Subject: small walking robot for our gait laboratory

Hello,

Our university control group studies two-legged walking. We need a small planar biped walking robot that steps fore and aft only, with hip, knee and ankle of each leg driven. We build two a year for our own use. It is a mid-priced instrument: spend on joints without play, not on looks.

It walks on a flat, dry laboratory floor with nothing holding it up from the side, and it must be able to stand on either foot. Steps should be at least 25 mm long and take no more than 3.5 s each, in sessions of 20 minutes. We want the hip to reach 80 degrees forward and 25 back, the knee to bend 90, and the ankle to tilt 35 each way.

Our walkway allows 500 mm of height and 250 mm of width, not counting whatever leads away from the robot. Keep it under 1.8 kg so that one person can lift it off the floor with one hand. Students will knock it: a sideways push of 15 N at a foot must do no damage.

The computer stays on the desk. It gives 5 V logic signals and a small 5 V supply, and reads 0 to 5 V. We must read every joint's angle, and the load wherever the robot bears on the floor. Motor power comes from our 6 V, 12 A bench supply; the mean draw should be about 20 W. A stop button must cut motor power, and releasing it must not start anything. A gantry overhead can hold the robot when it falls.

The work goes to our machining workshop. It has a three-axis mill and a small lathe, no budget for moulds or dies, and one technician who also assembles the robot. Motors wear out, so he must be able to change one with hand tools.

Regards,
Gait laboratory

# The design

**Design decisions**

**1. What the floor and the students do to it.** The first estimate was 1.4 kg, but the pieces alone add up to about 1.5 kg. With leads and the boards' components I size for 1.6 kg, so the weight is 1.6 × 9.81 = 15.7 N. There are three cases:
- Standing on one leg, with the weight on the centre plane 51 mm from that leg: 15.7 × 0.051 = 0.80 N m sideways in the joints.
- A 15 N knock at the foot of a straight leg, 282 mm below the hip: 4.2 N m at the hip.
- A supporting knee 25 mm off the weight's line: 15.7 × 0.025 = 0.39 N m of drive torque.

**2. One foot has to hold the whole robot.** Ankle roll joints would need two more motors, each holding 0.80 N m unless the body swings 51 mm sideways at every step. Full soles reaching past the centre plane would collide when the feet stand side by side. So each foot gets a narrow bar that reaches inward past the centre plane. Its contact point lies 78 mm inside the leg's plane and carries 51/78 = 65% of the weight. Toe and heel contacts are 84 mm apart, which leaves 84 × 27/78 = 29 mm of support on the centre plane between contact centres.

**3. The bars must pass each other.** The left bar sits 12 mm behind its ankle and the right one 12 mm ahead. With the feet together, the 12 mm wide bars have a 12 mm gap. The swinging foot rises 36 mm and clears the other bar, whose top is 10.5 mm over the floor. The left foot lands 44 mm ahead, which puts its bar 44 − 24 − 12 = 8 mm past the right one. The right foot lands 28 mm ahead. The ankle servos stand outside the legs, because inside they would be in the way of the lifted bar.

**4. Leg length.** Thigh and shank are both 120 mm. The servo plate runs 87 mm up from the lower axis, and the plates of the joint above sweep 20.8 mm round theirs, so 12 mm is left. Longer links would add hip torque and height for steps that nobody asked for. One link bar serves in all four places.

**5. Drives.** Each joint has a standard-size digital servo: 1.3 N m at stall, 0.45 N m taken as lasting, 400 deg/s at 6 V. This covers the 0.39 N m. A servo of half the torque would last at 0.22 N m, too little for that. Separate motors would each need a reducer, an amplifier and position control, which is a lot of work for two robots a year.

**6. The servo's shaft takes no sideways moment.** A leg hung straight on the brass spline, 5.3 mm at its roots and bored for M3, would see 4,230 N mm / 13.1 mm³ = 320 MPa in a knock, which is about brass's yield. So each joint is a fork with a tongue between two flanged ball bearings 13.2 mm apart:
- Standing on one leg loads a bearing with 0.80 / 0.0132 = 61 N from the moment and up to 8 N from the weight, about 70 N. The knock gives 320 N, against a static rating of 386 N for the smaller one.
- A journal bonded to the servo horn runs in the 15 × 21 × 4 bearing. A turned hub runs in the 8 × 14 × 4 bearing and turns a potentiometer.
- The tongue is 9 mm thick in a 10 mm fork, as far as 26 mm from its axis. This keeps the full-thickness bar out of the plates' 20.8 mm sweep.
- The horn's boss, with its journal, passes through the plate's bearing onto the spline and so centres the servo. The ear screws only clamp.

**7. Two hips in line.** A 6 mm top plate locates the whole pelvis on eight dowels; its holes and slots for them are cut in one set-up. Two cross members set the hip servo plates across and square. The hip cheeks' slots are open outward, so a cheek slides off its hub.

**8. Load under the feet.** Force-sensing films (0.2 to 20 N) lie in pockets at toe, heel and bar end. A rubber pad bonded round each pocket takes the traction. A 7 mm tread below it and a 4 mm puck above it pass most of the load to the film. The bar's end bears 15.7 × 51/78 = 10.3 N, and toe and heel about 2.7 N each.

**9. Boards on the pelvis.** Taking every servo, potentiometer and film lead to the desk would need 6 × 3 + 6 × 3 + 6 × 2 = 48 cores, some at servo current. Three like joint boards and a power board reduce this to a 27-core ribbon and one 1.5 mm² supply pair. Each servo has a resettable fuse. The stop relay is held by its own output, so releasing the button starts nothing; a separate start button closes it.

**10. Leads over moving joints.** They cross joints in free loops. Bands hold most of them on thigh and shank, and cable ties hold those that cross the hips on the pelvis, ahead of their plugs. The ribbon is clamped on a shelf behind the pelvis and hangs behind the legs.

**Making**
- Plates, bars, feet and cross members: milled from 6061-T6, which is light and cuts quickly. In the knee and ankle plates, bearing seat and dowel holes share a set-up.
- Hubs and journals: turned, with their running diameters cut in one chucking.
- Sensor covers and tether clamp: milled acetal.
- Pads, treads, pucks and bumpers: cut from NBR sheet with a knife and stock hand punches, so no mould or die is made.
- Boards: FR4, etched and populated.
- Bought: servos, horns, bearings, shims, potentiometers, films, plugs, standoffs, screws, dowels, ties and cord.

**Assembly and service**
1. Press in bearings and dowels; bond the journals to the horns.
2. Screw the knee and ankle servo plates to their link bars. Fit each servo at mid-travel, put its horn on through the bearing, then tighten the ear screws.
3. Screw the cross members and hip servo plates to the top plate.
4. Fit bars, films, pads and covers to the feet.
5. Close each joint from the cheek's side: tongue, hub, shim, cheek, potentiometer.
6. Stack the boards from the bottom, plugging each before the next goes on.
7. Lay and tie the leads, clamp the ribbon and knot the two cords.
8. Hang the robot, record the zeros, sweep each joint, and try stop and start.

**Check against the brief**
- Stands on either foot, unsupported: met in geometry, with 29 mm of support. That is little, so balance is to be tested.
- Steps of 25 mm: met in geometry, 28 mm at the shorter one; walking to be tested.
- 3.5 s a step: planned at 1 + 4 × 0.5 = 3 s; to be tested.
- 20-minute sessions: to be tested. I estimate 0.6 N m at the peaks and 0.19 N m root mean square.
- Joint ranges: met in the joints, with hip 95 forward and 30 back, knee 105, ankle 40 each way. But a right shank folded far back pushes the hanging ribbon aside, within the 90 degrees you ask of the knee. The ribbon's loop must be moved out of the leg's sweep before release; the model still has it there.
- Height and width: met, about 430 mm over the wires above the stack and 215 mm over the lead loops (194 mm over the servos).
- Under 1.8 kg: met on the estimate of about 1.6 kg; to be weighed with its leads.
- 15 N knock: not shown. In a lifted foot's own hip the margin is thin: 15 N at the tip of a toe pointed 40 degrees down, 314 mm from the hip, gives about 360 N against 386 N. An inward push also goes on into the standing leg, which has its 0.80 N m already. If the floor grips fully, that hip's bearings see (15 × 0.282 + 0.80) / 0.0132 = 381 N from the moment. This is 1% under the rating, on an estimated weight, so the hip cheeks need a bearing with a higher static rating before release. A knock on the standing foot, where the floor's grip takes part of the push, is to be tested, and so are the screwed and bonded joints.
- Angles and floor loads: met, one potentiometer a joint and three films a foot; the films' accuracy is to be tested.
- Computer's 5 V signals and supply: to be tested. The boards should draw about 30 mA at 5 V.
- 6 V, 12 A: met with nothing to spare, if all six servos stall at once at 2 A each. In walking they should take 0.3 A each.
- About 20 W: to be tested. The servos should take 6 × 0.3 A × 6 V = 11 W.
- Stop without restart: planned in the relay circuit; to be tested.
- Held by the gantry in a fall: planned with two 3 mm cords knotted under the top plate; to be tested with a drop.
- Motor change with hand tools: met. Knees and ankles open from the cheek's side, but a hip servo needs the boards and its hip plate off first.
- Joints without play: missed in the drive, because the servos' gears have lash. Each joint's own potentiometer reads the angle past it. Sideways, only the bearings' fits and play remain. Before release, the six servos must give way to 6 V motors with strain wave gears, which cost far more, need new forks, amplifiers and position control, and may add no more than 1.8 − 1.6 = 0.2 kg in all. The model still has the servos. Do you want to pay for that, or can your experiments live with the lash?
- Mill and lathe, no moulds or dies: met for the metal, acetal and rubber parts. The circuit boards need etching and soldering besides.
- Mid-priced: not costed.

**Trade-offs I accept**
- A leg held out level asks about 0.87 N m of the hip, above the lasting torque, and may open that servo's fuse. The end positions are for passing through.
- There are no brakes. At a stop the robot sags onto its cords.
- Joint limits are in software.
- Servo pulses must be off before a start, or the relay will not close.

design.py (build123d, millimetres) builds the pieces and their assembly, and ends with product, the parts list, where each made piece names the folder of its shop programs. Its other words: bodies: what moves as one, the first standing still; joins: how the copies of a body hold; joints: a tree, each at 0 in the pose drawn; flexible: thin and springy; cables: drawn only; order: each copy with the way it comes from, and how far; show: about six seconds of the product at work; yearly: how many are made in a year; spec: the ratings, loads, sizes and flows of such a product; drives: what moves each axis; balances: it walks, flies, swims or balances. Part 1 of 2:

FILE: design.py
"""Planar biped walker: a box pelvis under a stack of boards, and two legs of three servo joints each. It faces -x."""

import math
from collections import namedtuple

from build123d import *


# ---- Skeleton
LINK = 120  # hip to knee, and knee to ankle
LEG_Y = 51  # centre plane to each leg's plane
ANKLE_H = 42  # ankle axis over the floor
LEFT, RIGHT = -1, 1
SIDES = {LEFT: "left", RIGHT: "right"}
POSE = {LEFT: (4, -19, 7), RIGHT: (48, -96, -36)}  # hip, knee, ankle from a straight leg; + swings what hangs below forward
LEAN = -sum(POSE[LEFT])  # the pelvis leans back so far that the left sole is level
RANGES = {"hip": (-30, 95), "knee": (-105, 0), "ankle": (-40, 40)}

# ---- Screws and pins
Thread = namedtuple("Thread", "d pitch clear sink key")  # major diameter, pitch, clearance hole, ISO 10642 head, its key
M3 = Thread(3, 0.5, 3.4, 6.72, 2)
M25 = Thread(2.5, 0.45, 2.9, 5.6, 1.5)
M2 = Thread(2, 0.4, 2.4, 4.48, 1.3)
DRILL_POINT = 118
RUN_OUT = 3  # pitches that a blind hole is drilled past its thread
LEAD_IN = 0.3
PIN_PLAY = 0.02  # a dowel's sliding hole over its size
PIN_PRESS = 0.01  # its fixed hole under its size; the m6 dowel adds 0.005

# ---- Link bar; y runs up from the axis of the fork at its lower end
BAR_W, BAR_T = 26, 10
BAR_END = 22  # axis to the bar's lower end, which leaves the next tongue room to swing
BAR_CORNER = 1
LIGHT_D = 10  # lightening holes
BAR_HOLES = (60, 77, 94)
TONGUE_T, TONGUE_L = 9, LINK - BAR_HOLES[-1]  # the tongue is thinned as far as the first hole, 5 beyond the sweep of the plates' corners
SEAT_D, SEAT_DEPTH = 22, 3  # seats of horn and hub
WEB_HOLE = 7  # room for the horn screw's head
HUB_PCD, HUB_SCREWS = 15, 4
DOWEL_D, DOWEL_L = 3, 14
DOWELS = [(x, 27) for x in (-9, 9)]
CHEEK_SCREWS = [(x, 50) for x in (-5.5, 5.5)]
PLATE_SCREWS = [(x, 44) for x in (-5.5, 5.5)] + [(x, 68.5) for x in (-8, 8)]

# ---- Servo: standard size, ear holes 48 x 10, 25-tooth spline
SERVO_L, SERVO_W = 40.5, 20
SERVO_UP, SERVO_DOWN = 10, 26.7  # case above and below the ears' underside
SERVO_MID = 10  # output axis to the middle of the case
EARS_L, EAR_T, EAR_HOLE = 54.5, 2.5, 4.3
EAR_PITCH, EAR_SPAN = 48, 10
EARS = [(x * EAR_SPAN / 2, SERVO_MID + y * EAR_PITCH / 2) for y in (-1, 1) for x in (-1, 1)]
COLLAR_D, COLLAR_H = 13, 1.6
SPLINE_D, SPLINE_H, SPLINE_TEETH = 5.9, 3.8, 25
SPLINE_TOP = SERVO_UP + COLLAR_H + SPLINE_H
LEAD_OUT = 4  # the lead leaves so far over the case's bottom
EYELET_D, EYELET_T = 6.2, 0.4
HORN_D, HORN_T, HORN_WEB = 21.9, 3, 2.6
HORN_BOSS_D, HORN_H = 9, HORN_WEB + SPLINE_H - 0.5  # its turned boss

# ---- Servo plate, its bearing, and the journal on the horn
PLATE_T, PLATE_TOP = 3, 87
LUG_H = 12
LUG_GAP = 42  # between the lugs
LUG_END = 28  # middle of the servo to a lug's outer face
PLATE_CORNER = 5
FLOOR_HOLE = 21  # axis to the lightening hole under the servo
BEARING_W, BEARING_RIM_T, BEARING_PRESS = 4, 0.8, 0.01  # both bearings of a joint: width, flange, and their light press fit
PLATE_BEARING_D, PLATE_BEARING_BORE = 21, 15  # F6702ZZ
PLATE_BEARING_RIM_D, PLATE_BEARING_RING = 22.5, 16.8  # its flange, and its inner ring's outside
PLATE_SEAT_D, RIM_ROOM = PLATE_BEARING_D - BEARING_PRESS, PLATE_BEARING_RIM_D + 1  # its seat, and the room for its flange beside the lug
FLOOR_T = BEARING_W - BEARING_RIM_T  # the floor between the lugs: the flange lies on it, and the bearing ends flush inside the fork
JOURNAL_D, JOURNAL_L = PLATE_BEARING_BORE - 0.01, 4.5  # it slides in the bearing, which so takes no end load
JOURNAL_BORE, JOURNAL_HOLD = HORN_BOSS_D + 0.03, HORN_H - HORN_T  # bonded on the horn's boss over this length
NECK_D, NECK_L = 12, 0.5  # it meets the horn's disc by a neck, which leaves the tips of the hub's screws room
COLLAR_ROOM = COLLAR_D + 0.4  # the journal's lip reaches over the servo's collar

# ---- Cheek, its bearing, and the potentiometer
CHEEK_T, CHEEK_TOP = 5, 56
CHEEK_HOLES = (21, 36)
BEARING_D, BEARING_BORE = 14, 8  # MF148ZZ
BEARING_RIM_D, BEARING_RING = 15.6, 10.2  # its flange, and its inner ring's outside
BEARING_SEAT = 3.5  # depth
BEARING_SEAT_D = BEARING_D - BEARING_PRESS
DOWEL_DEPTH = 2.5
SHIM_D, SHIM_T = 10, 0.5  # picked from 0.3 to 0.7 for each joint, to take up the servo's scatter
POT_D, POT_H = 12, 2.4
POT_SPIGOT_D, POT_SPIGOT_H = 11, 1.2
POT_PEG_D, POT_PEG_R, POT_PEG_H = 1.5, 9, 1.2  # the peg that clocks it
POT_TAB = 11.5  # axis to the end of its terminals
POT_ROTOR_D, POT_WIPER_D = 6.5, 9

# ---- Hub
HUB_D = SEAT_D - 0.04
HUB_T = BAR_T / 2 - BEARING_RIM_T - SHIM_T - (TONGUE_T / 2 - SEAT_DEPTH)
STUB_D, STUB_L = BEARING_BORE - 0.01, SHIM_T + BEARING_W  # the bearing slides on, so that a cheek comes off by hand
TIP_D, TIP_L = 4, 4  # drives the potentiometer
TIP_FLAT, FLAT_L = 1.5, 3.8  # axis to the flat, and its length

# ---- Pelvis; z runs up from the hip axis
PELVIS_D = 32  # fore and aft
PELVIS_W = 2 * (LEG_Y + BAR_T / 2 + CHEEK_T)
DECK_Z, DECK_T = 41, 6  # underside and thickness of the top plate
DECK_LIP = 1.2  # it ends so far past each hip cheek, which leaves a land beside the countersinks
DECK_L = PELVIS_W + 2 * DECK_LIP
DECK_CORNER = 1
HIP_CHEEK_END, HIP_CORNER = 12, 8
HIP_HOLES = (17.5, 32)
HIP_RAIL = 8  # the hip servo plate's thickness beside the servo
HIP_POCKET_W, HIP_POCKET_R = 22, 2.2
DECK_SCREW_X, DECK_THREAD = 12, 7
DECK_PIN_D, DECK_PIN_L, DECK_PIN_IN = 2.5, 6, 4  # dowels, and how deep they stand in the hip plates and cross members
PIN_SLOT_DEPTH, PIN_SLOT_PLAY = 2.4, 0.5  # their slots under the top plate, and the play along them
CHEEK_PIN_X, HIP_PIN_X, CROSS_PIN_Y = 7, 9, 9
CHEEK_Y = LEG_Y + (BAR_T + CHEEK_T) / 2
HIP_PLATE_Y = LEG_Y - (BAR_T + LUG_H) / 2
CORD_X, CORD_HOLE, CORD_D = -7, 4, 3
CORD_SINK = 6  # both mouths are eased, so that the cord doesn't chafe
CROSS_T, CROSS_H, CROSS_THREAD = 5, 8, 6
REAR_H = 20  # the rear one is deeper: it holds the tether so low that the cores turn back well under the boards
SHELF_L, SHELF_T, SHELF_NOSE = 22, 4, 3  # its shelf leads the tether backward over a round nose, out of the knee servos' sweep
SHELF_Z = DECK_Z - REAR_H + SHELF_T
CROSS_FIX_Y = 17  # its screws into the top plate
CROSS_L = 2 * (LEG_Y - BAR_T / 2 - LUG_H)
CROSS_X, CROSS_Z = (PELVIS_D - CROSS_T) / 2, DECK_Z - CROSS_H / 2
CLAMP_L, CLAMP_W, CLAMP_T, CLAMP_SCREW_Y = 56, 8, 7.5, 24
CLAMP_X = 30  # its middle on the shelf, behind the hip axis
CORES, CORE_D, POWER_D = 27, 1.27, 2.8  # ribbon, and the 1.5 mm2 supply pair
RIBBON_WAY, POWER_WAY = (34.7, 0.95), (5.8, 2.2)  # channels in the clamp, wide and deep: they squeeze the insulation by a quarter and a fifth
TETHER_BEND = 8  # radius at which the cores turn back over the clamp
RIBBON_Y, POWER_Y = -POWER_WAY[0] / 2, RIBBON_WAY[0] / 2

# ---- Foot; measured from the ankle axis on the leg's plane
TOE, HEEL = 63, 33
FOOT_W, FOOT_IN = 27, 7  # width, and how much of it lies inside the leg's plane
FOOT_T, TOE_T, HEEL_T = 17, 8, 10
INSTEP = 20  # the flat top reaches so far each way
FOOT_BLEND = 6
FOOT_HOLES = (-29, -46)
SIDE_HOLE_D, SIDE_HOLE_Z = 8, 8
# At toe, heel and bar's end a rubber pad is bonded to the metal all round a pocket, and takes the traction. A tread under the pad meets the floor,
# and a puck over it presses three quarters of that load into the middle of a film: 2 N at toe and heel and 8 N at the bar's end, on one leg.
PAD_L, PAD_T = 12, 1
TREAD_D, TREAD_T = 7, 1.5  # smaller than the pocket
PUCK_D, PUCK_T, PUCK_PRESS = 4, 0.5, 0.1  # smaller than the film's active 5.1 mm, and pressing on it a little at rest
SENSOR_D, SENSOR_T, SENSOR_TAIL = 7.6, 0.3, 8  # the film, and from its middle to its sleeve
SLEEVE_W, SLEEVE_L, SLEEVE_T = 6, 5, 2.3  # over its two terminals
SENSOR_SEAT_D, SENSOR_SEAT = 9, SENSOR_T + PUCK_T - PUCK_PRESS  # its seat, across and deep
TAIL_WAY, ROOM_DEPTH = SLEEVE_W + 1, 3  # film, tail and sleeve lie flat in the pocket; only the wires bend
ROOM_START, ROOM_END = 9, 16  # middle of the film to the centres of the room's ends; in the foot it runs on to the outer face
SOLE = PAD_T + TREAD_T - ANKLE_H
STAY_L, STAY_W, STAY_H = 104, 12, 8  # the foot bar; it lies flush with the sole
STAY_X = 12  # behind the left ankle, ahead of the right one
STAY_PLAY = 0.1
STAY_SCREWS, STAY_THREAD = (6, 21), 7.5  # from the foot's outer face
STAY_SCREW_X = 1.5  # they stand so far off the bar's middle, beside the lead's groove
TIP_Y = STAY_L - STAY_W / 2  # middle of the bar's round end, and of the third sensor
GROOVE_W, GROOVE_X, GROOVE_BEND = 2, -4, 66  # its lead is bedded in silicone in this groove, which turns there toward the sensor's room
COVER_H, COVER_T, COVER_CORNER = 9, 4, 1  # a cover on the foot's outer face shuts each pocket and grips its lead
COVER_PITCH, COVER_SCREW_Z, COVER_THREAD = 7, 5.5, 5  # its two screws, over the sole
COVER_WAY, COVER_GRIP = ROOM_DEPTH, 1  # the rebate for the lead, high and deep
BUMPER_H, BUMPER_T = TOE_T + PAD_T, 2

# ---- Bands and leads
BAND_Y, BAND_W, BAND_T = 64, 20, 0.8
WIRE_D, WIRE_PITCH = 1.2, 1.3
BAND_ROOM = 1.6  # under the band, for the leads
TIE_W, TIE_T, TIE_HEAD = 2.5, 1, (3.6, 5, 4.7)  # cable tie 2.5 x 100: strap, and its head high, long and wide
CHEEK_TIE_Y, CHEEK_TIE_X = 20.5, 9  # a tie through the cheek's lower hole holds the potentiometer's lead on the outer face, so far behind the axis
FRONT_TIE_Y, FRONT_TIE_PITCH, TIE_HOLE = 18, 10, 3  # a tie through two holes of the cross member holds each leg's front leads
HIP_TIE_ROWS = 4  # a tie through the hip cheek's lower hole holds so many three-core leads on its rear edge

# ---- Boards
PCB_T, PCB_CORNER, PCB_HOLE = 1.6, 2, 3.2
JOINT_PCB_X, JOINT_PCB_W = (-31, 39), 92
POWER_PCB_X, POWER_PCB_W = (-16, 34), 72
MIDDLE_POSTS = [(x, y) for x in (-11, 11) for y in (-31, 31)]
POST_EDGE = 4.5
CORNER_POSTS = [(x, y * (JOINT_PCB_W / 2 - POST_EDGE)) for x in (JOINT_PCB_X[0] + POST_EDGE, JOINT_PCB_X[1] - POST_EDGE) for y in (-1, 1)]
SPACER_H, POST_H, POST_STUD, POST_AF = 3, 20, 6, 5.5
TIERS = [DECK_Z + DECK_T + SPACER_H + k * (PCB_T + POST_H) for k in range(4)]  # undersides: ankle, hip, knee and power board
# A plug series: pitch, pin, its hole, pins to the mouth of an angled socket; the socket's depth, thickness and floor; the plug's depth, and its length beyond the end pins
Series = namedtuple("Series", "name way pin hole mouth socket_h socket_t floor plug_h ends amps")
XH = Series("XH", 2.5, 0.64, 0.95, 9.2, 7, 5.8, 2, 7.8, 3.3, 3)  # JST XH pattern
PH = Series("PH", 2, 0.5, 0.75, 6.25, 6, 4.8, 1.2, 6.9, 2.3, 2)  # JST PH pattern
PIN_L, SHROUD = 3.4, 0.8
# Each kind of lead has a plug of its own series or pin count, so that none mates with a socket of another pin-out
Socket = namedtuple("Socket", "series ways x y turn angled")  # turn: 0 looks to +y, 90 forward, -90 back
FRONT_ROW = JOINT_PCB_X[0] + XH.mouth
TETHER_SOCKET = Socket(XH, 8, 18.5, -41.5, 0, False)
SERVO_SOCKETS = {LEFT: Socket(XH, 3, FRONT_ROW, -12, 90, True), RIGHT: Socket(XH, 3, FRONT_ROW, 26, 90, True)}
FOOT_SOCKETS = [Socket(XH, 2, FRONT_ROW, y, 90, True) for y in (8, -30)]
ANGLE_SOCKETS = {side: Socket(PH, 3, JOINT_PCB_X[1] - PH.mouth, side * 20, -90, True) for side in SIDES}
FEED_SOCKET = Socket(XH, 4, JOINT_PCB_X[1] - XH.mouth, 0, -90, True)
OUTLETS = [Socket(XH, 4, POWER_PCB_X[1] - XH.mouth, y, -90, True) for y in (-24, -9, 6)]
STOP_SOCKET = Socket(PH, 4, 0, 32, 180, False)  # its fourth way stays empty
JOINT_SOCKETS = [TETHER_SOCKET, *SERVO_SOCKETS.values(), *FOOT_SOCKETS, *ANGLE_SOCKETS.values(), FEED_SOCKET]
TERMINAL_AT, TERMINAL_PITCH, TERMINAL_HOLE = (28.5, 22), 5.08, 1.3
FOOT_INPUTS = {(side, which): (tier, k) for k, side in enumerate((RIGHT, LEFT)) for tier, which in enumerate(("tip", "heel", "toe"))}  # tier, socket
WIRE_LINKS = {LEFT: ((17, -35), (-17, -26.5)), RIGHT: ((17, -29), (-7.5, -24))}  # two wires carry the pulses over a joint board's analogue tracks

UP, DOWN = (Align.CENTER, Align.CENTER, Align.MIN), (Align.CENTER, Align.CENTER, Align.MAX)


# ---- Features that several pieces share
def point_of(d):
    return d / 2 / math.tan(math.radians(DRILL_POINT / 2))


def drilled(d, depth):
    """A blind hole that ends in the drill's point, at the current locations."""
    Cylinder(d / 2, depth, align=DOWN, mode=Mode.SUBTRACT)
    with Locations((0, 0, -depth)):
        Cone(0, d / 2, point_of(d), align=DOWN, mode=Mode.SUBTRACT)


def tapped(thread, depth):
    Cylinder(thread.d / 2, depth, align=DOWN, mode=Mode.SUBTRACT)
    drilled(thread.d - thread.pitch, depth + RUN_OUT * thread.pitch)


def reamed(d, depth):
    Cylinder(d / 2, depth, align=DOWN, mode=Mode.SUBTRACT)
    drilled(round(d - 0.2, 1), depth + 0.6)
    lead_in(d)


def lead_in(d):
    Cone(d / 2, d / 2 + LEAD_IN, LEAD_IN, align=DOWN, mode=Mode.SUBTRACT)


def countersunk(thread):
    Hole(thread.clear / 2)
    Cone(thread.clear / 2, thread.sink / 2, (thread.sink - thread.clear) / 2, align=DOWN, mode=Mode.SUBTRACT)


def outline(corners):
    """A closed outline through corners (x, y, radius)."""
    with BuildSketch() as sketch:
        Polygon(*[c[:2] for c in corners], align=None)
        for x, y, radius in corners:
            if radius:
                fillet(sketch.vertices().sort_by_distance((x, y, 0))[0], radius)
    return sketch.sketch


def strip(width, low, high, low_radius, high_radius):
    """Corners of a plate that runs along y."""
    return [(-width / 2, low, low_radius), (width / 2, low, low_radius), (width / 2, high, high_radius), (-width / 2, high, high_radius)]


def tongue_seats(faces):
    """The same seat in both faces of a tongue, for horn and hub, and the holes through the web between them."""
    with Locations(*faces):
        Cylinder(SEAT_D / 2, SEAT_DEPTH, align=DOWN, mode=Mode.SUBTRACT)
        lead_in(SEAT_D)
    with Locations(faces[0]):
        Cylinder(WEB_HOLE / 2, TONGUE_T, align=DOWN, mode=Mode.SUBTRACT)
        with PolarLocations(HUB_PCD / 2, HUB_SCREWS, 45):
            Cylinder(M25.clear / 2, TONGUE_T, align=DOWN, mode=Mode.SUBTRACT)


def bearing_seat():
    """Bearing from the inner face, z = 0; the potentiometer and its peg from the outer one."""
    Hole(POT_SPIGOT_D / 2)
    with Locations(Rot(0, 180, 0)):
        Cylinder(BEARING_SEAT_D / 2, BEARING_SEAT, align=DOWN, mode=Mode.SUBTRACT)
        lead_in(BEARING_SEAT_D)
    with Locations((0, 0, CHEEK_T)):
        lead_in(POT_SPIGOT_D)
    with Locations((0, -POT_PEG_R, CHEEK_T)):
        drilled(POT_PEG_D, POT_PEG_H + 0.3)


def plate_bearing_seat():
    """The bearing goes in from the servo's side, as far as its flange."""
    Hole(PLATE_SEAT_D / 2)
    with Locations((0, 0, FLOOR_T)):
        Cylinder(RIM_ROOM / 2, LUG_H, align=UP, mode=Mode.SUBTRACT)
        lead_in(PLATE_SEAT_D)


def sensor_pocket(length):
    """A force sensor lies flat in it, over the sole, z = 0: a round seat, a way for its tail toward +y, and a deeper room for its sleeve."""
    Cylinder(SENSOR_SEAT_D / 2, SENSOR_SEAT, align=UP, mode=Mode.SUBTRACT)
    Box(TAIL_WAY, ROOM_START, SENSOR_SEAT, align=(Align.CENTER, Align.MIN, Align.MIN), mode=Mode.SUBTRACT)
    with Locations((0, ROOM_START)):
        Box(TAIL_WAY, length - ROOM_START, ROOM_DEPTH, align=(Align.CENTER, Align.MIN, Align.MIN), mode=Mode.SUBTRACT)
    with Locations((0, ROOM_START), (0, length)):
        Cylinder(TAIL_WAY / 2, ROOM_DEPTH, align=UP, mode=Mode.SUBTRACT)


def hub_holes():
    return [(p.position.X, p.position.Y) for p in PolarLocations(HUB_PCD / 2, HUB_SCREWS, 45)]


# ---- Made pieces
def make_link_bar():
    """Thigh and shank alike; both faces are the same, so it fits either way round."""
    with BuildPart() as bar:
        extrude(outline(strip(BAR_W, BAR_END, LINK, BAR_CORNER, 0)), amount=BAR_T / 2, both=True)
        with Locations((0, LINK)):
            Cylinder(BAR_W / 2, BAR_T)
        with Locations(*[(0, LINK - TONGUE_L, z * BAR_T / 2) for z in (-1, 1)]):
            Box(BAR_W, TONGUE_L + BAR_W, BAR_T - TONGUE_T, align=(Align.CENTER, Align.MIN, Align.CENTER), mode=Mode.SUBTRACT)
        tongue_seats([Pos(0, LINK, TONGUE_T / 2), Pos(0, LINK, -TONGUE_T / 2) * Rot(0, 180, 0)])
        with Locations(*[(0, y) for y in (CHEEK_HOLES[1], *BAR_HOLES)]):
            Hole(LIGHT_D / 2)
        with Locations(*CHEEK_SCREWS, *PLATE_SCREWS):
            Hole(M3.d / 2)
        with Locations(*DOWELS):
            Hole((DOWEL_D - PIN_PRESS) / 2)
    return bar.part


def make_servo_plate():
    """The fork's driving side at knee and ankle; z = 0 lies on the bar."""
    with BuildPart() as plate:
        extrude(outline(strip(BAR_W, SERVO_MID - LUG_END, PLATE_TOP, PLATE_CORNER, BAR_CORNER)), amount=LUG_H)
        with Locations((0, SERVO_MID, FLOOR_T)):
            Box(BAR_W, LUG_GAP, LUG_H, align=UP, mode=Mode.SUBTRACT)
        with Locations((0, SERVO_MID + LUG_END, PLATE_T)):
            Box(BAR_W, PLATE_TOP, LUG_H, align=(Align.CENTER, Align.MIN, Align.MIN), mode=Mode.SUBTRACT)
        plate_bearing_seat()
        with Locations(*[(0, y) for y in (FLOOR_HOLE, *BAR_HOLES[:2])]):
            Hole(LIGHT_D / 2)
        with Locations(*EARS):
            Hole(M3.d / 2)
        with Locations(*DOWELS):
            Hole((DOWEL_D + PIN_PLAY) / 2)
        with Locations(*[(x, y, PLATE_T) for x, y in PLATE_SCREWS]):
            countersunk(M3)
        with Locations(*[Pos(x, y) * Rot(0, 180, 0) for x, y in DOWELS]):
            lead_in(DOWEL_D + PIN_PLAY)
    return plate.part


def make_cheek():
    """The fork's bearing side at knee and ankle; z = 0 lies on the bar."""
    with BuildPart() as cheek:
        extrude(outline(strip(BAR_W, 0, CHEEK_TOP, 0, BAR_CORNER)), amount=CHEEK_T)
        Cylinder(BAR_W / 2, CHEEK_T, align=UP)
        bearing_seat()
        with Locations(*[(0, y) for y in CHEEK_HOLES]):
            Hole(LIGHT_D / 2)
        with Locations(*[(x, y, CHEEK_T) for x, y in CHEEK_SCREWS]):
            countersunk(M3)
        with Locations(*[Pos(x, y) * Rot(0, 180, 0) for x, y in DOWELS]):
            reamed(DOWEL_D + PIN_PLAY, DOWEL_DEPTH)
    return cheek.part


def on_top_edge(xs, z):
    return [Pos(x, DECK_Z, z) * Rot(-90, 0, 0) for x in xs]


def make_hip_cheek():
    with BuildPart() as cheek:
        extrude(outline(strip(PELVIS_D, -HIP_CHEEK_END, DECK_Z, HIP_CORNER, 0)), amount=CHEEK_T)
        bearing_seat()
        with Locations(*[(0, y) for y in HIP_HOLES]):
            Hole(LIGHT_D / 2)
        with Locations(*on_top_edge((-DECK_SCREW_X, DECK_SCREW_X), CHEEK_T / 2)):
            tapped(M25, DECK_THREAD)
        with Locations(*on_top_edge([CHEEK_PIN_X], CHEEK_T / 2)):
            reamed(DECK_PIN_D - PIN_PRESS, DECK_PIN_IN)
    return cheek.part


def make_hip_servo_plate():
    """The dowelled cross members set it across and square, its own dowel fore and aft, and a screw draws it up to the top plate."""
    with BuildPart() as plate:
        extrude(outline(strip(PELVIS_D, SERVO_MID - LUG_END, DECK_Z, HIP_CORNER, 0)), amount=LUG_H)
        with Locations((0, SERVO_MID, HIP_RAIL)):
            Box(PELVIS_D, LUG_GAP, LUG_H, align=UP, mode=Mode.SUBTRACT)
        with BuildSketch(Plane.XY.offset(FLOOR_T)):
            with Locations((0, SERVO_MID)):
                RectangleRounded(HIP_POCKET_W, LUG_GAP, HIP_POCKET_R)
        extrude(amount=LUG_H, mode=Mode.SUBTRACT)
        plate_bearing_seat()
        with Locations((0, FLOOR_HOLE)):
            Hole(LIGHT_D / 2)
        with Locations(*EARS):
            Hole(M3.d / 2)
        with Locations((-CROSS_X, CROSS_Z), (CROSS_X, CROSS_Z)):
            Hole(M25.clear / 2)
        with Locations(*on_top_edge([0], LUG_H / 2)):
            tapped(M25, DECK_THREAD)
        with Locations(*on_top_edge([HIP_PIN_X], LUG_H / 2)):
            reamed(DECK_PIN_D - PIN_PRESS, DECK_PIN_IN)
    return plate.part


DECK_SCREWS = [(x * DECK_SCREW_X, side * CHEEK_Y) for side in SIDES for x in (-1, 1)] + [(0, side * HIP_PLATE_Y) for side in SIDES]
CROSS_FIXINGS = [(x * CROSS_X, y * CROSS_FIX_Y) for x in (-1, 1) for y in (-1, 1)]
HIP_PINS = [(side * HIP_PIN_X, side * HIP_PLATE_Y) for side in SIDES]
CHEEK_PINS = [(-side * CHEEK_PIN_X, side * CHEEK_Y) for side in SIDES]
CROSS_PINS = [(x * CROSS_X, y * CROSS_PIN_Y) for x in (-1, 1) for y in (-1, 1)]
DECK_PINS = HIP_PINS + CHEEK_PINS + CROSS_PINS
PIN_HOLES = CROSS_PINS[::2]  # each cross member has one dowel in a round hole and one in a slot
# x, and y from end to end; a cheek's slot is open to the side, so that the cheek slides off its hub
PIN_SLOTS = [(x, y - math.copysign(PIN_SLOT_PLAY, y), y + math.copysign(CHEEK_T if (x, y) in CHEEK_PINS else PIN_SLOT_PLAY, y)) for x, y in DECK_PINS if (x, y) not in PIN_HOLES]
CORD_HOLES = [(CORD_X, side * LEG_Y) for side in SIDES]


def make_top_plate():
    with BuildPart() as plate:
        extrude(outline(strip(PELVIS_D, -DECK_L / 2, DECK_L / 2, DECK_CORNER, DECK_CORNER)), amount=DECK_T)
        with Locations(*[(x, y, DECK_T) for x, y in DECK_SCREWS]):
            countersunk(M25)
        with BuildSketch():
            for x, inner, outer in PIN_SLOTS:
                with Locations((x, (inner + outer) / 2)):
                    SlotCenterToCenter(abs(outer - inner), DECK_PIN_D + 2 * PIN_PLAY, rotation=90)
        extrude(amount=PIN_SLOT_DEPTH, mode=Mode.SUBTRACT)
        with Locations(*[Pos(x, y) * Rot(0, 180, 0) for x, y in PIN_HOLES]):
            reamed(DECK_PIN_D + PIN_PLAY, PIN_SLOT_DEPTH)
        with Locations(*CROSS_FIXINGS):
            Hole(M25.d / 2)
        with Locations(*MIDDLE_POSTS):
            Hole(M3.d / 2)
        with Locations(*CORD_HOLES):
            Hole(CORD_HOLE / 2)
        with Locations(*[Pos(x, y, z) * Rot(0, turn, 0) for x, y in CORD_HOLES for z, turn in ((DECK_T, 0), (0, 180))]):
            Cone(CORD_HOLE / 2, CORD_SINK / 2, (CORD_SINK - CORD_HOLE) / 2, align=DOWN, mode=Mode.SUBTRACT)
    return plate.part


CLAMP_SCREWS = [(CROSS_Z - SHELF_Z, side * CLAMP_SCREW_Y, CLAMP_X - CROSS_X) for side in SIDES]
TIE_HOLES = [(0, side * FRONT_TIE_Y + k * FRONT_TIE_PITCH / 2) for side in SIDES for k in (-1, 1)]


def cross_member(height):
    """It runs along y; x runs down from the line of its end screws, and z backward."""
    with BuildPart() as member:
        with Locations((-CROSS_H / 2, 0)):
            Box(height, CROSS_L, CROSS_T, align=(Align.MIN, Align.CENTER, Align.CENTER))
        with Locations(*[Pos(0, y * CROSS_L / 2) * Rot(-y * 90, 0, 0) for y in (-1, 1)]):
            tapped(M25, CROSS_THREAD)
        with Locations(*[Pos(-CROSS_H / 2, y * CROSS_FIX_Y) * Rot(0, -90, 0) for y in (-1, 1)]):
            Cylinder(M25.clear / 2, height, align=DOWN, mode=Mode.SUBTRACT)
        with Locations(*[Pos(-CROSS_H / 2, y * CROSS_PIN_Y) * Rot(0, -90, 0) for y in (-1, 1)]):
            reamed(DECK_PIN_D - PIN_PRESS, DECK_PIN_IN)
    return member.part


def make_cross_member():
    with BuildPart() as member:
        add(cross_member(CROSS_H))
        with Locations(*TIE_HOLES):
            Hole(TIE_HOLE / 2)
    return member.part


def make_rear_member():
    with BuildPart() as member:
        add(cross_member(REAR_H))
        with Locations((CROSS_Z - SHELF_Z, 0, CROSS_T / 2)):
            Box(SHELF_T, CROSS_L, SHELF_L, align=(Align.MIN, Align.CENTER, Align.MIN))
        fillet(member.edges().group_by(Axis.Z)[-1].sort_by(Axis.X)[0], SHELF_NOSE)
        with Locations(*[Pos(*screw) * Rot(0, -90, 0) for screw in CLAMP_SCREWS]):
            Cylinder(M3.clear / 2, SHELF_T, align=DOWN, mode=Mode.SUBTRACT)
    return member.part


def make_tether_clamp():
    """Pinches ribbon and supply pair against the rear member's shelf, z = 0; its screws come from below"""
    with BuildPart() as clamp:
        extrude(outline(strip(CLAMP_W, -CLAMP_L / 2, CLAMP_L / 2, BAR_CORNER, BAR_CORNER)), amount=CLAMP_T)
        for y, (width, depth) in ((RIBBON_Y, RIBBON_WAY), (POWER_Y, POWER_WAY)):
            with Locations((0, y)):
                Box(CLAMP_W, width, depth, align=UP, mode=Mode.SUBTRACT)
        with Locations((0, -CLAMP_SCREW_Y), (0, CLAMP_SCREW_Y)):
            Hole(M3.d / 2)
    return clamp.part


def make_hub():
    """Flange in the tongue's seat, stub in the bearing, flatted tip in the potentiometer"""
    with BuildPart() as hub:
        for d, low, length in ((HUB_D, 0, HUB_T), (STUB_D, HUB_T, STUB_L), (TIP_D, HUB_T + STUB_L, TIP_L)):
            with Locations((0, 0, low)):
                Cylinder(d / 2, length, align=UP)
            if low:
                chamfer(hub.edges().group_by(Axis.Z)[-1], LEAD_IN)
        chamfer(hub.edges().group_by(Axis.Z)[0], LEAD_IN)
        with Locations((0, TIP_FLAT, HUB_T + STUB_L + TIP_L - FLAT_L)):
            Box(TIP_D, TIP_D, TIP_L, align=(Align.CENTER, Align.MIN, Align.MIN), mode=Mode.SUBTRACT)
        with Locations(*[(x, y, HUB_T) for x, y in hub_holes()]):
            countersunk(M25)
    return hub.part


def make_journal():
    """Sits on the horn's boss, against its disc, z = 0, and runs in the servo plate's bearing"""
    with BuildPart() as journal:
        Cylinder(NECK_D / 2, NECK_L, align=UP)
        with Locations((0, 0, NECK_L)):
            Cylinder(JOURNAL_D / 2, JOURNAL_L - NECK_L, align=UP)
        chamfer(journal.edges().group_by(Axis.Z)[-1], LEAD_IN)
        Hole(JOURNAL_BORE / 2)
        with Locations((0, 0, JOURNAL_HOLD)):
            Cylinder(COLLAR_ROOM / 2, JOURNAL_L, align=UP, mode=Mode.SUBTRACT)
        with Locations(Rot(0, 180, 0)):
            lead_in(JOURNAL_BORE)
    return journal.part


FOOT_TOP = SOLE + FOOT_T
FOOT_SIDE = [(-TOE, SOLE, 0), (HEEL, SOLE, 0), (HEEL, SOLE + HEEL_T, 0), (INSTEP, FOOT_TOP, 0), (-INSTEP, FOOT_TOP, 0), (-TOE, SOLE + TOE_T, 0)]
FOOT_OUT = FOOT_W - FOOT_IN
FOOT_MID = FOOT_W / 2 - FOOT_IN
PADS = {"toe": PAD_L / 2 - TOE, "heel": HEEL - PAD_L / 2}
COVER_SCREWS = [(x + k * COVER_PITCH / 2, SOLE + COVER_SCREW_Z) for x in PADS.values() for k in (-1, 1)]


def foot(side):
    """A wedge with its tongue; the bar's slot and the cross hole change places from left to right. Toe and heel sensors lie on the leg's plane."""
    stay_x = -side * STAY_X
    with BuildPart() as body:
        with BuildSketch(Plane.XZ.offset(-side * FOOT_MID)):
            add(outline(FOOT_SIDE))
        extrude(amount=FOOT_W / 2, both=True)
        with BuildSketch(Plane.XZ) as tongue:
            Circle(BAR_W / 2)
            Rectangle(BAR_W, -FOOT_TOP, align=(Align.CENTER, Align.MAX))
            with Locations((0, FOOT_TOP)):
                Rectangle(2 * INSTEP, 1, align=(Align.CENTER, Align.MAX))
            fillet([v for v in tongue.vertices() if abs(v.Y - FOOT_TOP) < 1e-6 and abs(v.X) < INSTEP - 1], FOOT_BLEND)
        extrude(amount=TONGUE_T / 2, both=True)
        tongue_seats([Pos(0, y * TONGUE_T / 2) * Rot(-y * 90, 0, 0) for y in (-1, 1)])
        with Locations(*[(x, side * FOOT_MID, SOLE) for x in FOOT_HOLES]):
            Cylinder(LIGHT_D / 2, FOOT_T, align=UP, mode=Mode.SUBTRACT)
        with Locations(Pos(-stay_x, side * FOOT_MID, SOLE + SIDE_HOLE_Z) * Rot(90, 0, 0)):
            Cylinder(SIDE_HOLE_D / 2, FOOT_W, mode=Mode.SUBTRACT)
        with Locations((stay_x, side * FOOT_MID, SOLE)):
            Box(STAY_W + STAY_PLAY, FOOT_W, STAY_H, align=UP, mode=Mode.SUBTRACT)
        outer, inner = [Pos(stay_x - side * STAY_SCREW_X, side * (FOOT_OUT - y), SOLE + STAY_H) * Rot(180, 0, 0) for y in STAY_SCREWS]
        with Locations(outer):
            Cylinder(M3.d / 2, FOOT_T - STAY_H, align=DOWN, mode=Mode.SUBTRACT)
        with Locations(inner):
            tapped(M3, STAY_THREAD)
        with Locations(*[Pos(x, side * FOOT_OUT, z) * Rot(-side * 90, 0, 0) for x, z in COVER_SCREWS]):
            tapped(M2, COVER_THREAD)
        with Locations(*[Pos(x, 0, SOLE) * Rot(0, 0, 90 - side * 90) for x in PADS.values()]):
            sensor_pocket(FOOT_OUT)
    return body.part


def make_left_foot():
    return foot(LEFT)


def make_right_foot():
    return foot(RIGHT)


GROOVE = [(GROOVE_X, 0), (GROOVE_X, GROOVE_BEND), (0, TIP_Y - ROOM_END)]


def make_foot_bar():
    """Runs along y from the foot's outer face; its underside is z = 0. On one leg its end carries two thirds of the weight, through a pad and a sensor."""
    with BuildPart() as bar:
        extrude(outline(strip(STAY_W, 0, TIP_Y, 0, 0)), amount=STAY_H)
        with Locations((0, TIP_Y)):
            Cylinder(STAY_W / 2, STAY_H, align=UP)
        with Locations(Pos(0, TIP_Y) * Rot(0, 0, 180)):
            sensor_pocket(ROOM_END)
        with BuildSketch():
            for start, end in zip(GROOVE, GROOVE[1:]):
                SlotCenterPoint((Vector(start) + Vector(end)) / 2, end, GROOVE_W)
        extrude(amount=ROOM_DEPTH, mode=Mode.SUBTRACT)
        with Locations(*[Pos(STAY_SCREW_X, y) * Rot(0, 180, 0) for y in STAY_SCREWS]):
            countersunk(M3)
    return bar.part


COVER_HOLES = [(k * COVER_PITCH / 2, COVER_SCREW_Z) for k in (-1, 1)]


def make_sensor_cover():
    """z = 0 lies on the foot's outer face, and y runs up from the sole. The lead may leave at either end."""
    with BuildPart() as cover:
        extrude(outline(strip(PAD_L, 0, COVER_H, 0, COVER_CORNER)), amount=COVER_T)
        Box(PAD_L, COVER_WAY, COVER_GRIP, align=(Align.CENTER, Align.MIN, Align.MIN), mode=Mode.SUBTRACT)
        with Locations(*COVER_HOLES):
            Hole(M2.clear / 2)
    return cover.part


PAD_CORNER = 1
SOLE_PAD = strip(PAD_L, -FOOT_IN, FOOT_OUT, PAD_CORNER, PAD_CORNER)  # from the middle of the sensor, whose tail lies toward +y
BAR_PAD = strip(STAY_W, -STAY_W / 2, ROOM_END + STAY_W / 2, STAY_W / 2, PAD_CORNER)
BUMPER = strip(BUMPER_H, -FOOT_W / 2, FOOT_W / 2, PAD_CORNER, PAD_CORNER)


def rubber_pad(corners, thickness):
    with BuildPart() as pad:
        extrude(outline(corners), amount=thickness)
    return pad.part


def rubber_disc(d, thickness):
    with BuildPart() as disc:
        Cylinder(d / 2, thickness, align=UP)
    return disc.part


def make_sole_pad():
    return rubber_pad(SOLE_PAD, PAD_T)


def make_bar_pad():
    return rubber_pad(BAR_PAD, PAD_T)


def make_toe_bumper():
    return rubber_pad(BUMPER, BUMPER_T)


def make_tread():
    return rubber_disc(TREAD_D, TREAD_T)


def make_sensor_puck():
    return rubber_disc(PUCK_D, PUCK_T)


def socket_place(socket):
    return Pos(socket.x, socket.y, PCB_T) * Rot(0, 0, socket.turn)


def pins_of(socket):
    return [(socket_place(socket) * Pos((k - (socket.ways - 1) / 2) * socket.series.way, 0)).position for k in range(socket.ways)]


def bare_board(span, width, posts, sockets, wide_holes=()):
    with BuildPart() as board:
        with BuildSketch():
            with Locations((sum(span) / 2, 0)):
                RectangleRounded(span[1] - span[0], width, PCB_CORNER)
            with Locations(*posts):
                Circle(PCB_HOLE / 2, mode=Mode.SUBTRACT)
            for socket in sockets:
                with Locations(*[(p.X, p.Y) for p in pins_of(socket)]):
                    Circle(socket.series.hole / 2, mode=Mode.SUBTRACT)
            if wide_holes:
                with Locations(*wide_holes):
                    Circle(TERMINAL_HOLE / 2, mode=Mode.SUBTRACT)
        extrude(amount=PCB_T)
    return board.part


def make_joint_board():
    """Serves one pair of joints: passes power and pulses to two servos, and buffers two angles and two foot sensors."""
    return bare_board(JOINT_PCB_X, JOINT_PCB_W, MIDDLE_POSTS + CORNER_POSTS, JOINT_SOCKETS)


TERMINAL_PINS = [(TERMINAL_AT[0], TERMINAL_AT[1] + k * TERMINAL_PITCH / 2) for k in (-1, 1)]


def make_power_board():
    """Fuses, the latching stop relay with its start circuit, and the storage capacitor of the servo supply."""
    return bare_board(POWER_PCB_X, POWER_PCB_W, MIDDLE_POSTS, [*OUTLETS, STOP_SOCKET], TERMINAL_PINS)


# ---- Bought pieces
def make_servo_case():
    """The ears' underside is z = 0, the output looks along +z, the long end lies toward +y."""
    with BuildPart() as case:
        with Locations((0, SERVO_MID, -SERVO_DOWN)):
            Box(SERVO_W, SERVO_L, SERVO_UP + SERVO_DOWN, align=UP)
        fillet(case.edges().filter_by(Axis.Z), 1)
        chamfer(case.faces().sort_by(Axis.Z)[0].edges(), 0.6)
        for z in (-2.5, 6 - SERVO_DOWN):  # seams between gear cover, middle case and bottom cover
            with BuildSketch(Plane.XY.offset(z)):
                with Locations((0, SERVO_MID)):
                    Rectangle(SERVO_W + 1, SERVO_L + 1)
                    RectangleRounded(SERVO_W - 0.5, SERVO_L - 0.5, 0.8, mode=Mode.SUBTRACT)
            extrude(amount=0.3, mode=Mode.SUBTRACT)
        with BuildSketch():
            with Locations((0, SERVO_MID)):
                RectangleRounded(SERVO_W - 1, EARS_L, 1.6)
            with Locations(*EARS):
                Circle(EAR_HOLE / 2, mode=Mode.SUBTRACT)
        extrude(amount=EAR_T)
        with Locations((0, 0, SERVO_UP)):
            Cylinder(COLLAR_D / 2, COLLAR_H, align=UP)
        with Locations((0, 0, SERVO_UP + COLLAR_H)):
            Cylinder(SPLINE_D / 2 + 0.03, 6, align=DOWN, mode=Mode.SUBTRACT)
        with Locations((0, SERVO_MID, -SERVO_DOWN)):  # the four case screws, sunk in the bottom cover
            with GridLocations(SERVO_W - 5, SERVO_L - 5, 2, 2):
                Cylinder(1.7, 1.5, align=UP, mode=Mode.SUBTRACT)
                with Locations((0, 0, 0.4)):
                    Cylinder(1.4, 1.2, align=UP)
        with Locations((0, SERVO_MID - SERVO_L / 2, LEAD_OUT - SERVO_DOWN)):  # the lead's grommet
            Box(6, 1, 3.2)
    return case.part


def spline(play):
    with BuildSketch() as teeth:
        radii = (SPLINE_D / 2 + play, SPLINE_D / 2 + play - 0.3)
        Polygon(*[(radii[k % 2] * math.cos(k * math.pi / SPLINE_TEETH), radii[k % 2] * math.sin(k * math.pi / SPLINE_TEETH)) for k in range(2 * SPLINE_TEETH)], align=None)
    return teeth.sketch


def make_servo_output():
    with BuildPart() as output:
        with Locations((0, 0, SERVO_UP + COLLAR_H + 0.2)):
            Cylinder(SPLINE_D / 2, 6.15, align=DOWN)
        with BuildSketch(Plane.XY.offset(SPLINE_TOP)):
            add(spline(0))
        extrude(amount=0.2 - SPLINE_H)
        with Locations((0, 0, SPLINE_TOP)):
            Cylinder(M3.d / 2, 6, align=DOWN, mode=Mode.SUBTRACT)
    return output.part


def make_servo_horn():
    """Aluminium disc horn; its face is z = 0, and its boss looks toward the servo, along -z."""
    with BuildPart() as horn:
        Cylinder(HORN_D / 2, HORN_T, align=DOWN)
        chamfer(horn.edges().group_by(Axis.Z)[-1], LEAD_IN)
        Cylinder(HORN_BOSS_D / 2, HORN_H, align=DOWN)
        with BuildSketch(Plane.XY.offset(-HORN_WEB)):
            add(spline(0.01))
        extrude(amount=-SPLINE_H, mode=Mode.SUBTRACT)
        Hole(1.6)
        with Locations(*hub_holes()):
            Hole(M25.d / 2)
    return horn.part


def make_eyelet():
    with BuildPart() as eyelet:
        Cylinder(EYELET_D / 2, EYELET_T, align=UP)
        Cylinder(EAR_HOLE / 2 - 0.05, EAR_T - 0.1, align=DOWN)
        Hole(1.65)
    return eyelet.part


def outer_ring(d, rim, inside):
    """The flange's bearing face is z = 0."""
    with BuildPart() as ring:
        Cylinder(d / 2, BEARING_W - BEARING_RIM_T, align=UP)
        chamfer(ring.edges().group_by(Axis.Z)[-1], 0.15)
        Cylinder(rim / 2, BEARING_RIM_T, align=DOWN)
        Hole(inside / 2 + 0.02)
    return ring.part


def inner_ring(outside, bore):
    with BuildPart() as ring:
        with Locations((0, 0, -BEARING_RIM_T)):
            Cylinder(outside / 2, BEARING_W, align=UP)
        Hole(bore / 2)
    return ring.part


def make_bearing_outer():
    return outer_ring(BEARING_D, BEARING_RIM_D, BEARING_RING)


def make_bearing_inner():
    return inner_ring(BEARING_RING, BEARING_BORE)


def make_plate_bearing_outer():
    return outer_ring(PLATE_BEARING_D, PLATE_BEARING_RIM_D, PLATE_BEARING_RING)


def make_plate_bearing_inner():
    return inner_ring(PLATE_BEARING_RING, PLATE_BEARING_BORE)


def tube(outside, bore, length):
    with BuildPart() as sleeve:
        Cylinder(outside / 2, length, align=UP)
        Hole(bore / 2)
    return sleeve.part


def make_shim():
    return tube(SHIM_D, BEARING_BORE + 0.2, SHIM_T)


def make_board_spacer():
    return tube(6, PCB_HOLE, SPACER_H)


def make_potentiometer_case():
    """It lies on the cheek's outer face, z = 0."""
    with BuildPart() as case:
        Cylinder(POT_D / 2, POT_H, align=UP)
        chamfer(case.edges().group_by(Axis.Z)[-1], 0.4)
        Cylinder(POT_SPIGOT_D / 2 - 0.03, POT_SPIGOT_H, align=DOWN)
        Box(5.5, POT_TAB, POT_H - 0.4, align=(Align.CENTER, Align.MAX, Align.MIN))
        with Locations((0, -POT_PEG_R)):
            Cylinder(POT_PEG_D / 2 - 0.1, POT_PEG_H, align=DOWN)
        Hole(POT_ROTOR_D / 2 + 0.05)
        with Locations((0, 0, POT_H / 3)):
            Cylinder(POT_WIPER_D / 2 + 0.1, 1.1, mode=Mode.SUBTRACT)
    return case.part


def make_potentiometer_rotor():
    with BuildPart() as rotor:
        with Locations((0, 0, -POT_SPIGOT_H)):
            Cylinder(POT_ROTOR_D / 2, POT_SPIGOT_H + POT_H, align=UP)
        with Locations((0, 0, POT_H / 3)):
            Cylinder(POT_WIPER_D / 2, 1)
        with BuildSketch():
            Circle(TIP_D / 2 + 0.02)
            with Locations((0, TIP_FLAT + 0.02)):
                Rectangle(TIP_D, TIP_D, align=(Align.CENTER, Align.MIN), mode=Mode.SUBTRACT)
        extrude(amount=POT_H, both=True, mode=Mode.SUBTRACT)
    return rotor.part


def make_foot_sensor():
    """Round force-sensing film on its seat over the sole, z = 0; its tail lies flat, toward +y."""
    with BuildPart() as sensor:
        with Locations((0, 0, SENSOR_SEAT)):
            Cylinder(SENSOR_D / 2, SENSOR_T, align=DOWN)
            Box(SLEEVE_W, SENSOR_TAIL, SENSOR_T, align=(Align.CENTER, Align.MIN, Align.MAX))
        with Locations((0, SENSOR_TAIL, ROOM_DEPTH / 2)):
            Box(SLEEVE_W, SLEEVE_L, SLEEVE_T, align=(Align.CENTER, Align.MIN, Align.CENTER))
    return sensor.part


def make_band():
    """Wound round bar, servo plate and the leads on three of their faces; it runs along y."""
    x, low, high = BAR_W / 2, -BAR_T / 2, BAR_T / 2 + PLATE_T
    half = [(x, low), (x + BAND_ROOM, low + 1), (x + BAND_ROOM, high - 4), (x, high), (3, high + BAND_ROOM)]
    with BuildPart() as band:
        with BuildSketch(Plane.XZ):
            inside = Polygon(*half, *[(-u, v) for u, v in half[::-1]], align=None)
            offset(amount=BAND_T)
            add(inside, mode=Mode.SUBTRACT)
        extrude(amount=-BAND_W)
    return band.part


def cable_tie(inside, head_y):
    """Drawn tight round these corners, with its tail cut off; the head stands on the side toward +x."""
    with BuildPart() as tie:
        with BuildSketch():
            room = Polygon(*inside, align=None)
            offset(amount=TIE_T)
            add(room, mode=Mode.SUBTRACT)
        extrude(amount=TIE_W / 2, both=True)
        with Locations((max(x for x, _ in inside), head_y)):
            Box(*TIE_HEAD, align=(Align.MIN, Align.CENTER, Align.CENTER))
    return tie.part


def strap_seat(hole, off_centre=0):
    """How far from a hole's middle the strap's edge bears."""
    return math.sqrt((hole / 2) ** 2 - (TIE_W / 2 + off_centre) ** 2)


def make_cheek_tie():
    hole, top = strap_seat(LIGHT_D, CHEEK_HOLES[0] - CHEEK_TIE_Y), CHEEK_T + WIRE_D
    return cable_tie([(hole, 0), (BAR_W / 2, 0), (BAR_W / 2, CHEEK_T), (CHEEK_TIE_X + 1.5 * WIRE_PITCH, top), (CHEEK_TIE_X - 1.5 * WIRE_PITCH, top), (hole, CHEEK_T)], top - TIE_HEAD[1] / 2)


def make_hip_cheek_tie():
    hole, edge, back, half = strap_seat(LIGHT_D), PELVIS_D / 2, PELVIS_D / 2 + HIP_TIE_ROWS * WIRE_PITCH, 1.5 * WIRE_PITCH
    return cable_tie([(hole, 0), (edge, 0), (back, CHEEK_T / 2 - half), (back, CHEEK_T / 2 + half), (edge, CHEEK_T), (hole, CHEEK_T)], CHEEK_T / 2)


def make_front_tie():
    """The three foot pairs lie on the cross member, and the knee servo's lead on them."""
    half = [(-CROSS_T, FRONT_TIE_PITCH / 2 - strap_seat(TIE_HOLE)), (WIRE_PITCH, FRONT_TIE_PITCH / 2 - strap_seat(TIE_HOLE)), (2 * WIRE_PITCH, 1.5 * WIRE_PITCH)]
    return cable_tie([(x, -y) for x, y in half] + half[::-1], 0)


def make_knot():
    with BuildPart() as knot:
        with Locations((0, 0, -CORD_D / 2)):
            Torus(CORD_D, CORD_D / 2)
    return knot.part


def screw_shank(thread, length):
    Cylinder(thread.d / 2, length - 0.3, align=DOWN)
    with Locations((0, 0, 0.3 - length)):
        Cone(thread.d / 2 - 0.3, thread.d / 2, 0.3, align=DOWN)


def countersunk_screw(thread, length):
    with BuildPart() as screw:
        screw_shank(thread, length)
        Cone(thread.d / 2, thread.sink / 2, (thread.sink - thread.d) / 2, align=DOWN)
        with BuildSketch():
            RegularPolygon(thread.key / 2, 6, major_radius=False)
        extrude(amount=-0.44 * thread.d, mode=Mode.SUBTRACT)
    return screw.part


PAN_HEADS = {M3: (5.6, 2.4), M2: (4, 1.6)}  # across and high

def pan_screw(length, thread=M3):
    """ISO 7045."""
    across, high = PAN_HEADS[thread]
    with BuildPart() as screw:
        Cylinder(across / 2, high, align=UP)
        fillet(screw.edges().group_by(Axis.Z)[-1], 0.55 * high)
        with Locations((0, 0, high)):
            for turn in (0, 90):
                Box(thread.d, thread.d / 4, 0.6 * high, rotation=(0, 0, turn), align=DOWN, mode=Mode.SUBTRACT)
        screw_shank(thread, length)
    return screw.part


def cap_screw(length):
    """ISO 4762 M2.5."""
    with BuildPart() as screw:
        Cylinder(2.25, 2.5, align=UP)
        chamfer(screw.edges().group_by(Axis.Z)[-1], 0.2)
        with BuildSketch(Plane.XY.offset(2.5)):
            RegularPolygon(1, 6, major_radius=False)
        extrude(amount=-1.4, mode=Mode.SUBTRACT)
        screw_shank(M25, length)
    return screw.part


def dowel(d, length):
    with BuildPart() as pin:
        Cylinder(d / 2, length, align=UP)
        chamfer(pin.edges().filter_by(GeomType.CIRCLE), d / 10)
    return pin.part


def hexagon(height):
    """5.5 across flats, with turned ends."""
    with BuildPart() as bar:
        Cylinder(0.59 * POST_AF, height, align=UP)
        chamfer(bar.edges().filter_by(GeomType.CIRCLE), 0.08 * POST_AF)
        with BuildSketch():
            RegularPolygon(POST_AF / 2, 6, major_radius=False)
        extrude(amount=height, mode=Mode.INTERSECT)
    return bar.part


def make_nut():
    with BuildPart() as nut:
        add(hexagon(2.4))
        Hole(M3.d / 2)
    return nut.part


def make_standoff():
    with BuildPart() as standoff:
        add(hexagon(POST_H))
        with Locations((0, 0, POST_H)):
            Cylinder(M3.d / 2, POST_STUD, align=DOWN, mode=Mode.SUBTRACT)
        screw_shank(M3, POST_STUD)
    return standoff.part


def plug_section(socket):
    """Length and thickness of the plug that goes into this socket."""
    return (socket.ways - 1) * socket.series.way + socket.series.ends, socket.series.socket_t - 2 * SHROUD


def plug_seat(socket):
    """Where a plug's face lies in its socket; it looks along +z of this place."""
    series = socket.series
    return Pos(0, series.mouth - series.socket_h + series.floor, series.socket_t / 2) * Rot(-90, 0, 0) if socket.angled else Pos(0, 0, series.floor)


def socket_body(socket):
    """A shrouded, keyed header on the board's face, z = 0; the angled one looks along +y."""
    series, (length, thick) = socket.series, plug_section(socket)
    with BuildPart() as header:
        with Locations(plug_seat(socket)):
            with Locations((0, 0, -series.floor)):
                Box(length + 2 * SHROUD, series.socket_t, series.socket_h, align=UP)
            Box(length, thick, series.socket_h, align=UP, mode=Mode.SUBTRACT)
            with Locations((0, -thick / 2, 1.5)):  # keyway
                Box(1.6, 2, series.socket_h, align=UP, mode=Mode.SUBTRACT)
            with GridLocations(series.way, 1, socket.ways, 1):
                Cylinder(series.pin / 2, 4.5, align=UP)
        if socket.angled:
            with Locations((0, -1, 0)):
                Box(length + 2 * SHROUD, series.mouth - series.socket_h + 1, series.socket_t - 1.5, align=(Align.CENTER, Align.MIN, Align.MIN))
        with GridLocations(series.way, 1, socket.ways, 1):
            Cylinder(series.pin / 2, PIN_L, align=DOWN)
    return header.part


def plug_body(socket):
    series, (length, thick) = socket.series, plug_section(socket)
    with BuildPart() as plug:
        Box(length, thick, series.plug_h, align=UP)
        chamfer(plug.faces().sort_by(Axis.Z)[0].edges(), LEAD_IN)
        with Locations((0, -thick / 2, 1.8)):  # key
            Box(1.4, 1.4, series.plug_h - 1.8, align=UP)
        with Locations((0, 0, series.plug_h)):  # rim to pull it by
            Box(length + 2 * SHROUD, series.socket_t - 0.4, 2, align=DOWN)
        with GridLocations(series.way, 1, socket.ways, 1):
            Cylinder(series.pin / 2, 5, align=UP, mode=Mode.SUBTRACT)
    return plug.part


TERMINAL_FRONT, TERMINAL_BACK, TERMINAL_H, TERMINAL_WIRE_Z = 4.6, 5.2, 13.8, 3.8  # MKDS 1,5/2-5,08


def make_supply_terminal():
    """Two screw clamps on the board's face, z = 0; the wires come from +x."""
    with BuildPart() as block:
        with BuildSketch(Plane.XZ):
            Polygon((-TERMINAL_BACK, 0), (TERMINAL_FRONT, 0), (TERMINAL_FRONT, 8), (3, TERMINAL_H), (-3.6, TERMINAL_H), (-TERMINAL_BACK, 8), align=None)
        extrude(amount=TERMINAL_PITCH, both=True)
        with GridLocations(1, TERMINAL_PITCH, 1, 2):
            with Locations((TERMINAL_FRONT, 0, TERMINAL_WIRE_Z)):
                Box(8, 3.2, 3.2, mode=Mode.SUBTRACT)
            with Locations((0, 0, TERMINAL_H)):
                Cylinder(1.9, 2, align=DOWN, mode=Mode.SUBTRACT)
                Box(0.6, 3.6, 2.8, align=DOWN, mode=Mode.SUBTRACT)
            Cylinder(0.5, PIN_L, align=DOWN)
    return block.part


# ---- Where everything stands. A link's frame lies at its upper axis on the leg's plane, with z up along it.
def swing(angle):
    return Rot(0, angle, 0)


HIP_H = ANKLE_H + sum(LINK * math.cos(math.radians(LEAN + sum(POSE[LEFT][:k]))) for k in (1, 2))
FRAMES = {"pelvis": Pos(0, 0, HIP_H) * swing(LEAN)}
for side, name in SIDES.items():
    hip, knee, ankle = POSE[side]
    FRAMES[f"{name} thigh"] = FRAMES["pelvis"] * Pos(0, side * LEG_Y) * swing(hip)
    FRAMES[f"{name} shank"] = FRAMES[f"{name} thigh"] * Pos(0, 0, -LINK) * swing(knee)
    FRAMES[f"{name} foot"] = FRAMES[f"{name} shank"] * Pos(0, 0, -LINK) * swing(ankle)
PELVIS = FRAMES["pelvis"]

# fork and tongue lie on the axis, y up along the upper and the lower link, z toward the servo
Joint = namedtuple("Joint", "name kind side upper lower angle fork tongue")
JOINTS = []
for k, (kind, upper, lower, outward) in enumerate((("hip", None, "thigh", -1), ("knee", "thigh", "shank", -1), ("ankle", "shank", "foot", 1))):
    for side, name in SIDES.items():
        facing = Location(Plane((0, 0, 0), x_dir=(-side * outward, 0, 0), z_dir=(0, side * outward, 0)))
        below, angle = FRAMES[f"{name} {lower}"], POSE[side][k]
        JOINTS.append(Joint(f"{name} {kind}", kind, side, f"{name} {upper}" if upper else "pelvis", f"{name} {lower}", angle, below * swing(-angle) * facing, below * facing))
HIPS, FORKS = JOINTS[:2], JOINTS[2:]

OVER = Rot(0, 180, 0)
PLATE_SEAT = Pos(0, 0, BAR_T / 2)
CHEEK_SEAT = OVER * Pos(0, 0, BAR_T / 2)
SERVO_Z = BAR_T / 2 + LUG_H + EAR_T
SERVO_SEAT = Pos(0, 0, SERVO_Z) * OVER
HORN_SEAT = SERVO_SEAT * Pos(0, 0, SPLINE_TOP + HORN_WEB)
JOURNAL_SEAT = HORN_SEAT * Pos(0, 0, -HORN_T) * OVER
FLANGE_SEAT = PLATE_SEAT * Pos(0, 0, FLOOR_T) * OVER
HUB_SEAT = OVER * Pos(0, 0, TONGUE_T / 2 - SEAT_DEPTH)
POT_SEAT = CHEEK_SEAT * Pos(0, 0, CHEEK_T)
FEET = {side: FRAMES[f"{name} foot"] for side, name in SIDES.items()}
SENSORS = [FEET[side] * Pos(x, 0, SOLE) * Rot(0, 0, 90 - side * 90) for side in SIDES for x in PADS.values()]
STAYS = [FEET[side] * Pos(-side * STAY_X, side * FOOT_OUT, SOLE) * Rot(0, 0, 90 + side * 90) for side in SIDES]
TIPS = [stay * Pos(0, TIP_Y) * Rot(0, 0, 180) for stay in STAYS]
COVERS = [sensor * Pos(0, FOOT_OUT) * Rot(90, 180, 0) for sensor in SENSORS]
CLAMP_SEAT = PELVIS * Pos(CLAMP_X, 0, SHELF_Z)
# a cheek's tie has x backward and y outward from the cheek's inner face; a front tie has x forward from the cross member's face
BACKWARD = [round(j.fork.x_axis.direction.dot(FRAMES[j.upper].x_axis.direction)) for j in JOINTS]
CHEEK_TIES = [j.fork * Location(Plane((0, HIP_HOLES[0] if j in HIPS else CHEEK_TIE_Y, -BAR_T / 2), x_dir=(back, 0, 0), z_dir=(0, back, 0))) for j, back in zip(JOINTS, BACKWARD)]
FRONT_TIES = [PELVIS * Pos(-PELVIS_D / 2, side * FRONT_TIE_Y, CROSS_Z) * Rot(0, 0, 180) for side in SIDES]
BOARDS = [PELVIS * Pos(0, 0, z) for z in TIERS]
POSTS = [BOARDS[tier] * Pos(x, y, PCB_T) for tier, posts in enumerate((CORNER_POSTS, CORNER_POSTS, MIDDLE_POSTS)) for x, y in posts]

# every socket and plug of a kind: (tier, socket)
SOCKETS = {
    "Tether": [(tier, TETHER_SOCKET) for tier in range(3)],
    "Servo": [(tier, s) for tier in range(3) for s in SERVO_SOCKETS.values()],
    "Sensor": [(tier, s) for tier in range(3) for s in FOOT_SOCKETS],
    "Angle": [(tier, s) for tier in range(3) for s in ANGLE_SOCKETS.values()],
    "Power": [(tier, FEED_SOCKET) for tier in range(3)] + [(3, s) for s in OUTLETS],
    "Stop": [(3, STOP_SOCKET)],
}


def sockets(kind):
    body = socket_body(SOCKETS[kind][0][1])
    return [BOARDS[tier] * socket_place(s) * body for tier, s in SOCKETS[kind]]


def plugs(kind):
    body = plug_body(SOCKETS[kind][0][1])
    return [BOARDS[tier] * socket_place(s) * plug_seat(s) * body for tier, s in SOCKETS[kind]]


def at(places, piece):
    return [place * piece for place in places]


def pattern(frames, seat, spots, z=0):
    return [frame * seat * Pos(x, y, z) for frame in frames for x, y in spots]


if __name__ == "__main__":
    forks, tongues = [j.fork for j in JOINTS], [j.tongue for j in JOINTS]
    hip_forks, leg_forks = forks[:2], forks[2:]
    assembly = Compound(children=[
        PELVIS * Pos(0, 0, DECK_Z) * make_top_plate(),  # Top plate-1
        *at([f * PLATE_SEAT for f in hip_forks], make_hip_servo_plate()),  # Hip servo plate
        *at([f * CHEEK_SEAT for f in hip_forks], make_hip_cheek()),  # Hip cheek
        PELVIS * Pos(-CROSS_X, 0, CROSS_Z) * swing(90) * make_cross_member(),  # Cross member-1
        PELVIS * Pos(CROSS_X, 0, CROSS_Z) * swing(90) * make_rear_member(),  # Rear member-1
